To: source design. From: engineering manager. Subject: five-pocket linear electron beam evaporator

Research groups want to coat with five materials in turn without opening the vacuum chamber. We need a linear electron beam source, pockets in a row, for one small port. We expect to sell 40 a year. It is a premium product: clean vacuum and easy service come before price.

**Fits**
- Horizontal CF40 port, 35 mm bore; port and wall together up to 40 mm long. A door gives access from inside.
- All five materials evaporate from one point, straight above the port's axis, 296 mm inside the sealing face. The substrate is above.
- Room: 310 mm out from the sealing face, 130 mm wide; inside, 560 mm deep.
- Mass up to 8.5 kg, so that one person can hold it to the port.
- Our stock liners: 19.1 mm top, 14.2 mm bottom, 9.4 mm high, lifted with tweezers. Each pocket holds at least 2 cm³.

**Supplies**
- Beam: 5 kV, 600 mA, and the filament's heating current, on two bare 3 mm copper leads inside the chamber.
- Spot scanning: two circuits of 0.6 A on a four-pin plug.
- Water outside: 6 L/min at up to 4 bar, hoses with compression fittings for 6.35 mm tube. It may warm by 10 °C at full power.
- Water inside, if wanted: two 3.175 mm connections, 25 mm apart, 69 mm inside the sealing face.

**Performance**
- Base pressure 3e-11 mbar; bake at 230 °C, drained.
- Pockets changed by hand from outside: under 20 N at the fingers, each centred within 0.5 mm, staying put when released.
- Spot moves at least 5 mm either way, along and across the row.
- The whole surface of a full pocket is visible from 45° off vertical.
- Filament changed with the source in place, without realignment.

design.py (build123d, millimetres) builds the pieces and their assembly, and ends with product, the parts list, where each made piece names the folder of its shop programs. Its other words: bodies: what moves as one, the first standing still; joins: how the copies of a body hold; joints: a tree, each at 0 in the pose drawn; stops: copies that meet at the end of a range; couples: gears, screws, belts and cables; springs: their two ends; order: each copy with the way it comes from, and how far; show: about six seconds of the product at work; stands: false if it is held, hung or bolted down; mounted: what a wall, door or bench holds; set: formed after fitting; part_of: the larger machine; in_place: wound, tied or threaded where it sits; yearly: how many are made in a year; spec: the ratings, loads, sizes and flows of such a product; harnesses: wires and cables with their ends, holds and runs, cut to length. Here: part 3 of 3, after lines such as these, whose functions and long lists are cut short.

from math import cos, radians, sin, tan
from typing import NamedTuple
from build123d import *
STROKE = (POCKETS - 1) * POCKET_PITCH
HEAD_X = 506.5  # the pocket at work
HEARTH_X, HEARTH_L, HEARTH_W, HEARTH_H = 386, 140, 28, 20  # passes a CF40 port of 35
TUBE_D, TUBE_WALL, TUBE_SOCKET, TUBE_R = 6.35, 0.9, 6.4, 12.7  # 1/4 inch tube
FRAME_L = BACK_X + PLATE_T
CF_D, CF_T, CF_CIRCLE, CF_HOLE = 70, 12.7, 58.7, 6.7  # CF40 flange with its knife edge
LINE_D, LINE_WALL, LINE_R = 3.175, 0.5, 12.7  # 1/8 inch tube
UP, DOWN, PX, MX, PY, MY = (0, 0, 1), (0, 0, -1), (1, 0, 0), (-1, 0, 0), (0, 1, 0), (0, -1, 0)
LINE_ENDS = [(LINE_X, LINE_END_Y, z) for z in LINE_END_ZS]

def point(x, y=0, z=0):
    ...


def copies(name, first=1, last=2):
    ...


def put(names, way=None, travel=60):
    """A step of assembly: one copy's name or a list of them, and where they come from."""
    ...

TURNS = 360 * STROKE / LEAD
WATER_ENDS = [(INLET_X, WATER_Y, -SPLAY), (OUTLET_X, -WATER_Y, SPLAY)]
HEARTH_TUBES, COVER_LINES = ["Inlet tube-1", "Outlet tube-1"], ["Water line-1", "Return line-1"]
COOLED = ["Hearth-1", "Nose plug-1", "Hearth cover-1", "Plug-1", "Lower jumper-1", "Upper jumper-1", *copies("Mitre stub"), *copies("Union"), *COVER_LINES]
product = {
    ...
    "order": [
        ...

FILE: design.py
        {"group": "head", "steps": [
            put("@cover"),
            {"group": "body", "steps": [put("Head body-1"), put(copies("Dowel"), MX), put(copies("Dowel", 3, 4), PX), put(copies("Roller"), UP), put(copies("Axle"), MY),
                                        put("Anode-1", MY), put(copies("Plate screw", 5, 6), MY), put("Back plate-1", PY), put(copies("Plate screw", 3, 4), PY)]},
            put("@body", DOWN, 80), put(copies("Lid screw"), DOWN),
            put("Near pole-1", MX), put("Far pole-1", PX), put(copies("Pole screw"), MX), put(copies("Pole screw", 3, 4), PX),
            put("@near sweep", DOWN), put("Core screw-1", MX), put("@far sweep", DOWN), put("Core screw-2", PX),
            put("Shield-1", MX), put("Shield-2", PX), put(copies("Shield screw"), MX), put(copies("Shield screw", 3, 4), PX),
            put("Socket sleeve-1", MX), put("Sweep socket-1", MX), put("Sleeve screw-1", MY), put("Sleeve screw-2", UP),
            put("Splice bead-1", DOWN), put("Splice bead-2", DOWN), put("Lead guard-1", DOWN), put(copies("Plate screw", 7, 8), DOWN),
            put("Front plate-1", MY), put(copies("Plate screw"), MY), put("@rail", DOWN), put(copies("Rail screw"), DOWN),
            put("Magnet-1", DOWN, 25), put("Shim-1", DOWN), put("Beam-1", DOWN), put(copies("Body screw"), DOWN)]},
        put("@head", PX, 360), put([*copies("Saddle screw"), "Foot screw-1"], DOWN),
        put(copies("Union"), MX, 20), *[put(line, MX, 15) for line in COVER_LINES], put("Line strap-1", DOWN), put("Strap screw-1", DOWN),
        {"group": "plate", "steps": [put("Emitter plate-1"), put("Lower anode-1", PY), put(copies("Anode screw"), PY)]},
        {"group": "emitter", "steps": [
            put("Tie-1"), put(copies("Cathode block"), PY), put(copies("Tie screw"), MY), put(copies("Standoff"), MY), put(copies("Cathode screw"), PY),
            put(copies("Bus bar"), MY), put(copies("Bus screw"), PY), put("Filament-1", UP), put("Filament screw-1", MY), put("Filament screw-2", PY),
            put("Beam former-1", PY), put("Former screw-1", PY), put("@plate", MY), put(copies("Standoff screw"), MY),
            put(copies("Lead lug"), MY), put(copies("Lug bolt"), MX, 14), put(copies("Lug nut"), PX, 6), put(copies("Lug screw"), DOWN, 10)]},
        put("@emitter", MY), put(copies("Emitter screw"), MY)],
    "show": [{"light": True, "seconds": 0.7}, {"light": False, "seconds": 0.2}, {"move": {"crank": TURNS / 4}, "seconds": 1.5},
             {"light": True, "seconds": 0.7}, {"light": False, "seconds": 0.2}, {"move": {"crank": TURNS}, "seconds": 2.5}, {"light": True, "seconds": 0.7}],
    # Unions inside the chamber join the cover's two lines to a water feedthrough of the chamber's
    "stands": False, "mounted": ["Flange-1"], "part_of": "vacuum coating chamber",
    "spec": {
        "mates": [["Flange-1", "CF40 flange", point(FRAME_L + CF_T), [1, 0, 0]],
                  ["Hearth-1", "pocket 2.24cc", point(HEAD_X, 0, HEARTH_H / 2), [0, 0, 1]],
                  *[[tube, f"tube {TUBE_D}", point(*end), [-1, 0, 0]] for tube, end in zip(HEARTH_TUBES, WATER_ENDS)],
                  *[[line, f"tube {LINE_D}", point(*end), [-1, 0, 0]] for line, end in zip(COVER_LINES, LINE_ENDS)]],
        # The walls against air and water; the whole mount and head stand in the vacuum too
        "vacuum": ["Flange-1", "Bellows-1", "Bellows cap-1", "Push tube-1", "End block-1", *COOLED],
        # The volts are direct, on the emitter alone, from an interlocked supply; the flange earths all else
        "size": [776, 210, 288], "grams": 7550, "mbar": 3e-11, "bake_c": 230, "volts": 5000, "watts": 3000, "bar": 4, "meets": ["water", "metal vapour"],
        "wetted": HEARTH_TUBES + COOLED,
        "hot": {"Filament-1": 2400},
        "work": [{"drive": "crank", "by": "finger", "out": "index", "travel": STROKE, "newtons": 120}],
        "loads": [{"on": "Bellows cap-1", "newtons": 72, "way": [1, 0, 0]}, {"in": "Hearth-1", "bar": 4}],
        "flows": [{"of": "water", "bar": 4, "bore": bore, **{way: point(x + 1, y, z) for way, (x, y, z) in zip(("in", "out"), ends)}}
                  for bore, ends in ((4.5, WATER_ENDS), (2, LINE_ENDS))]}}
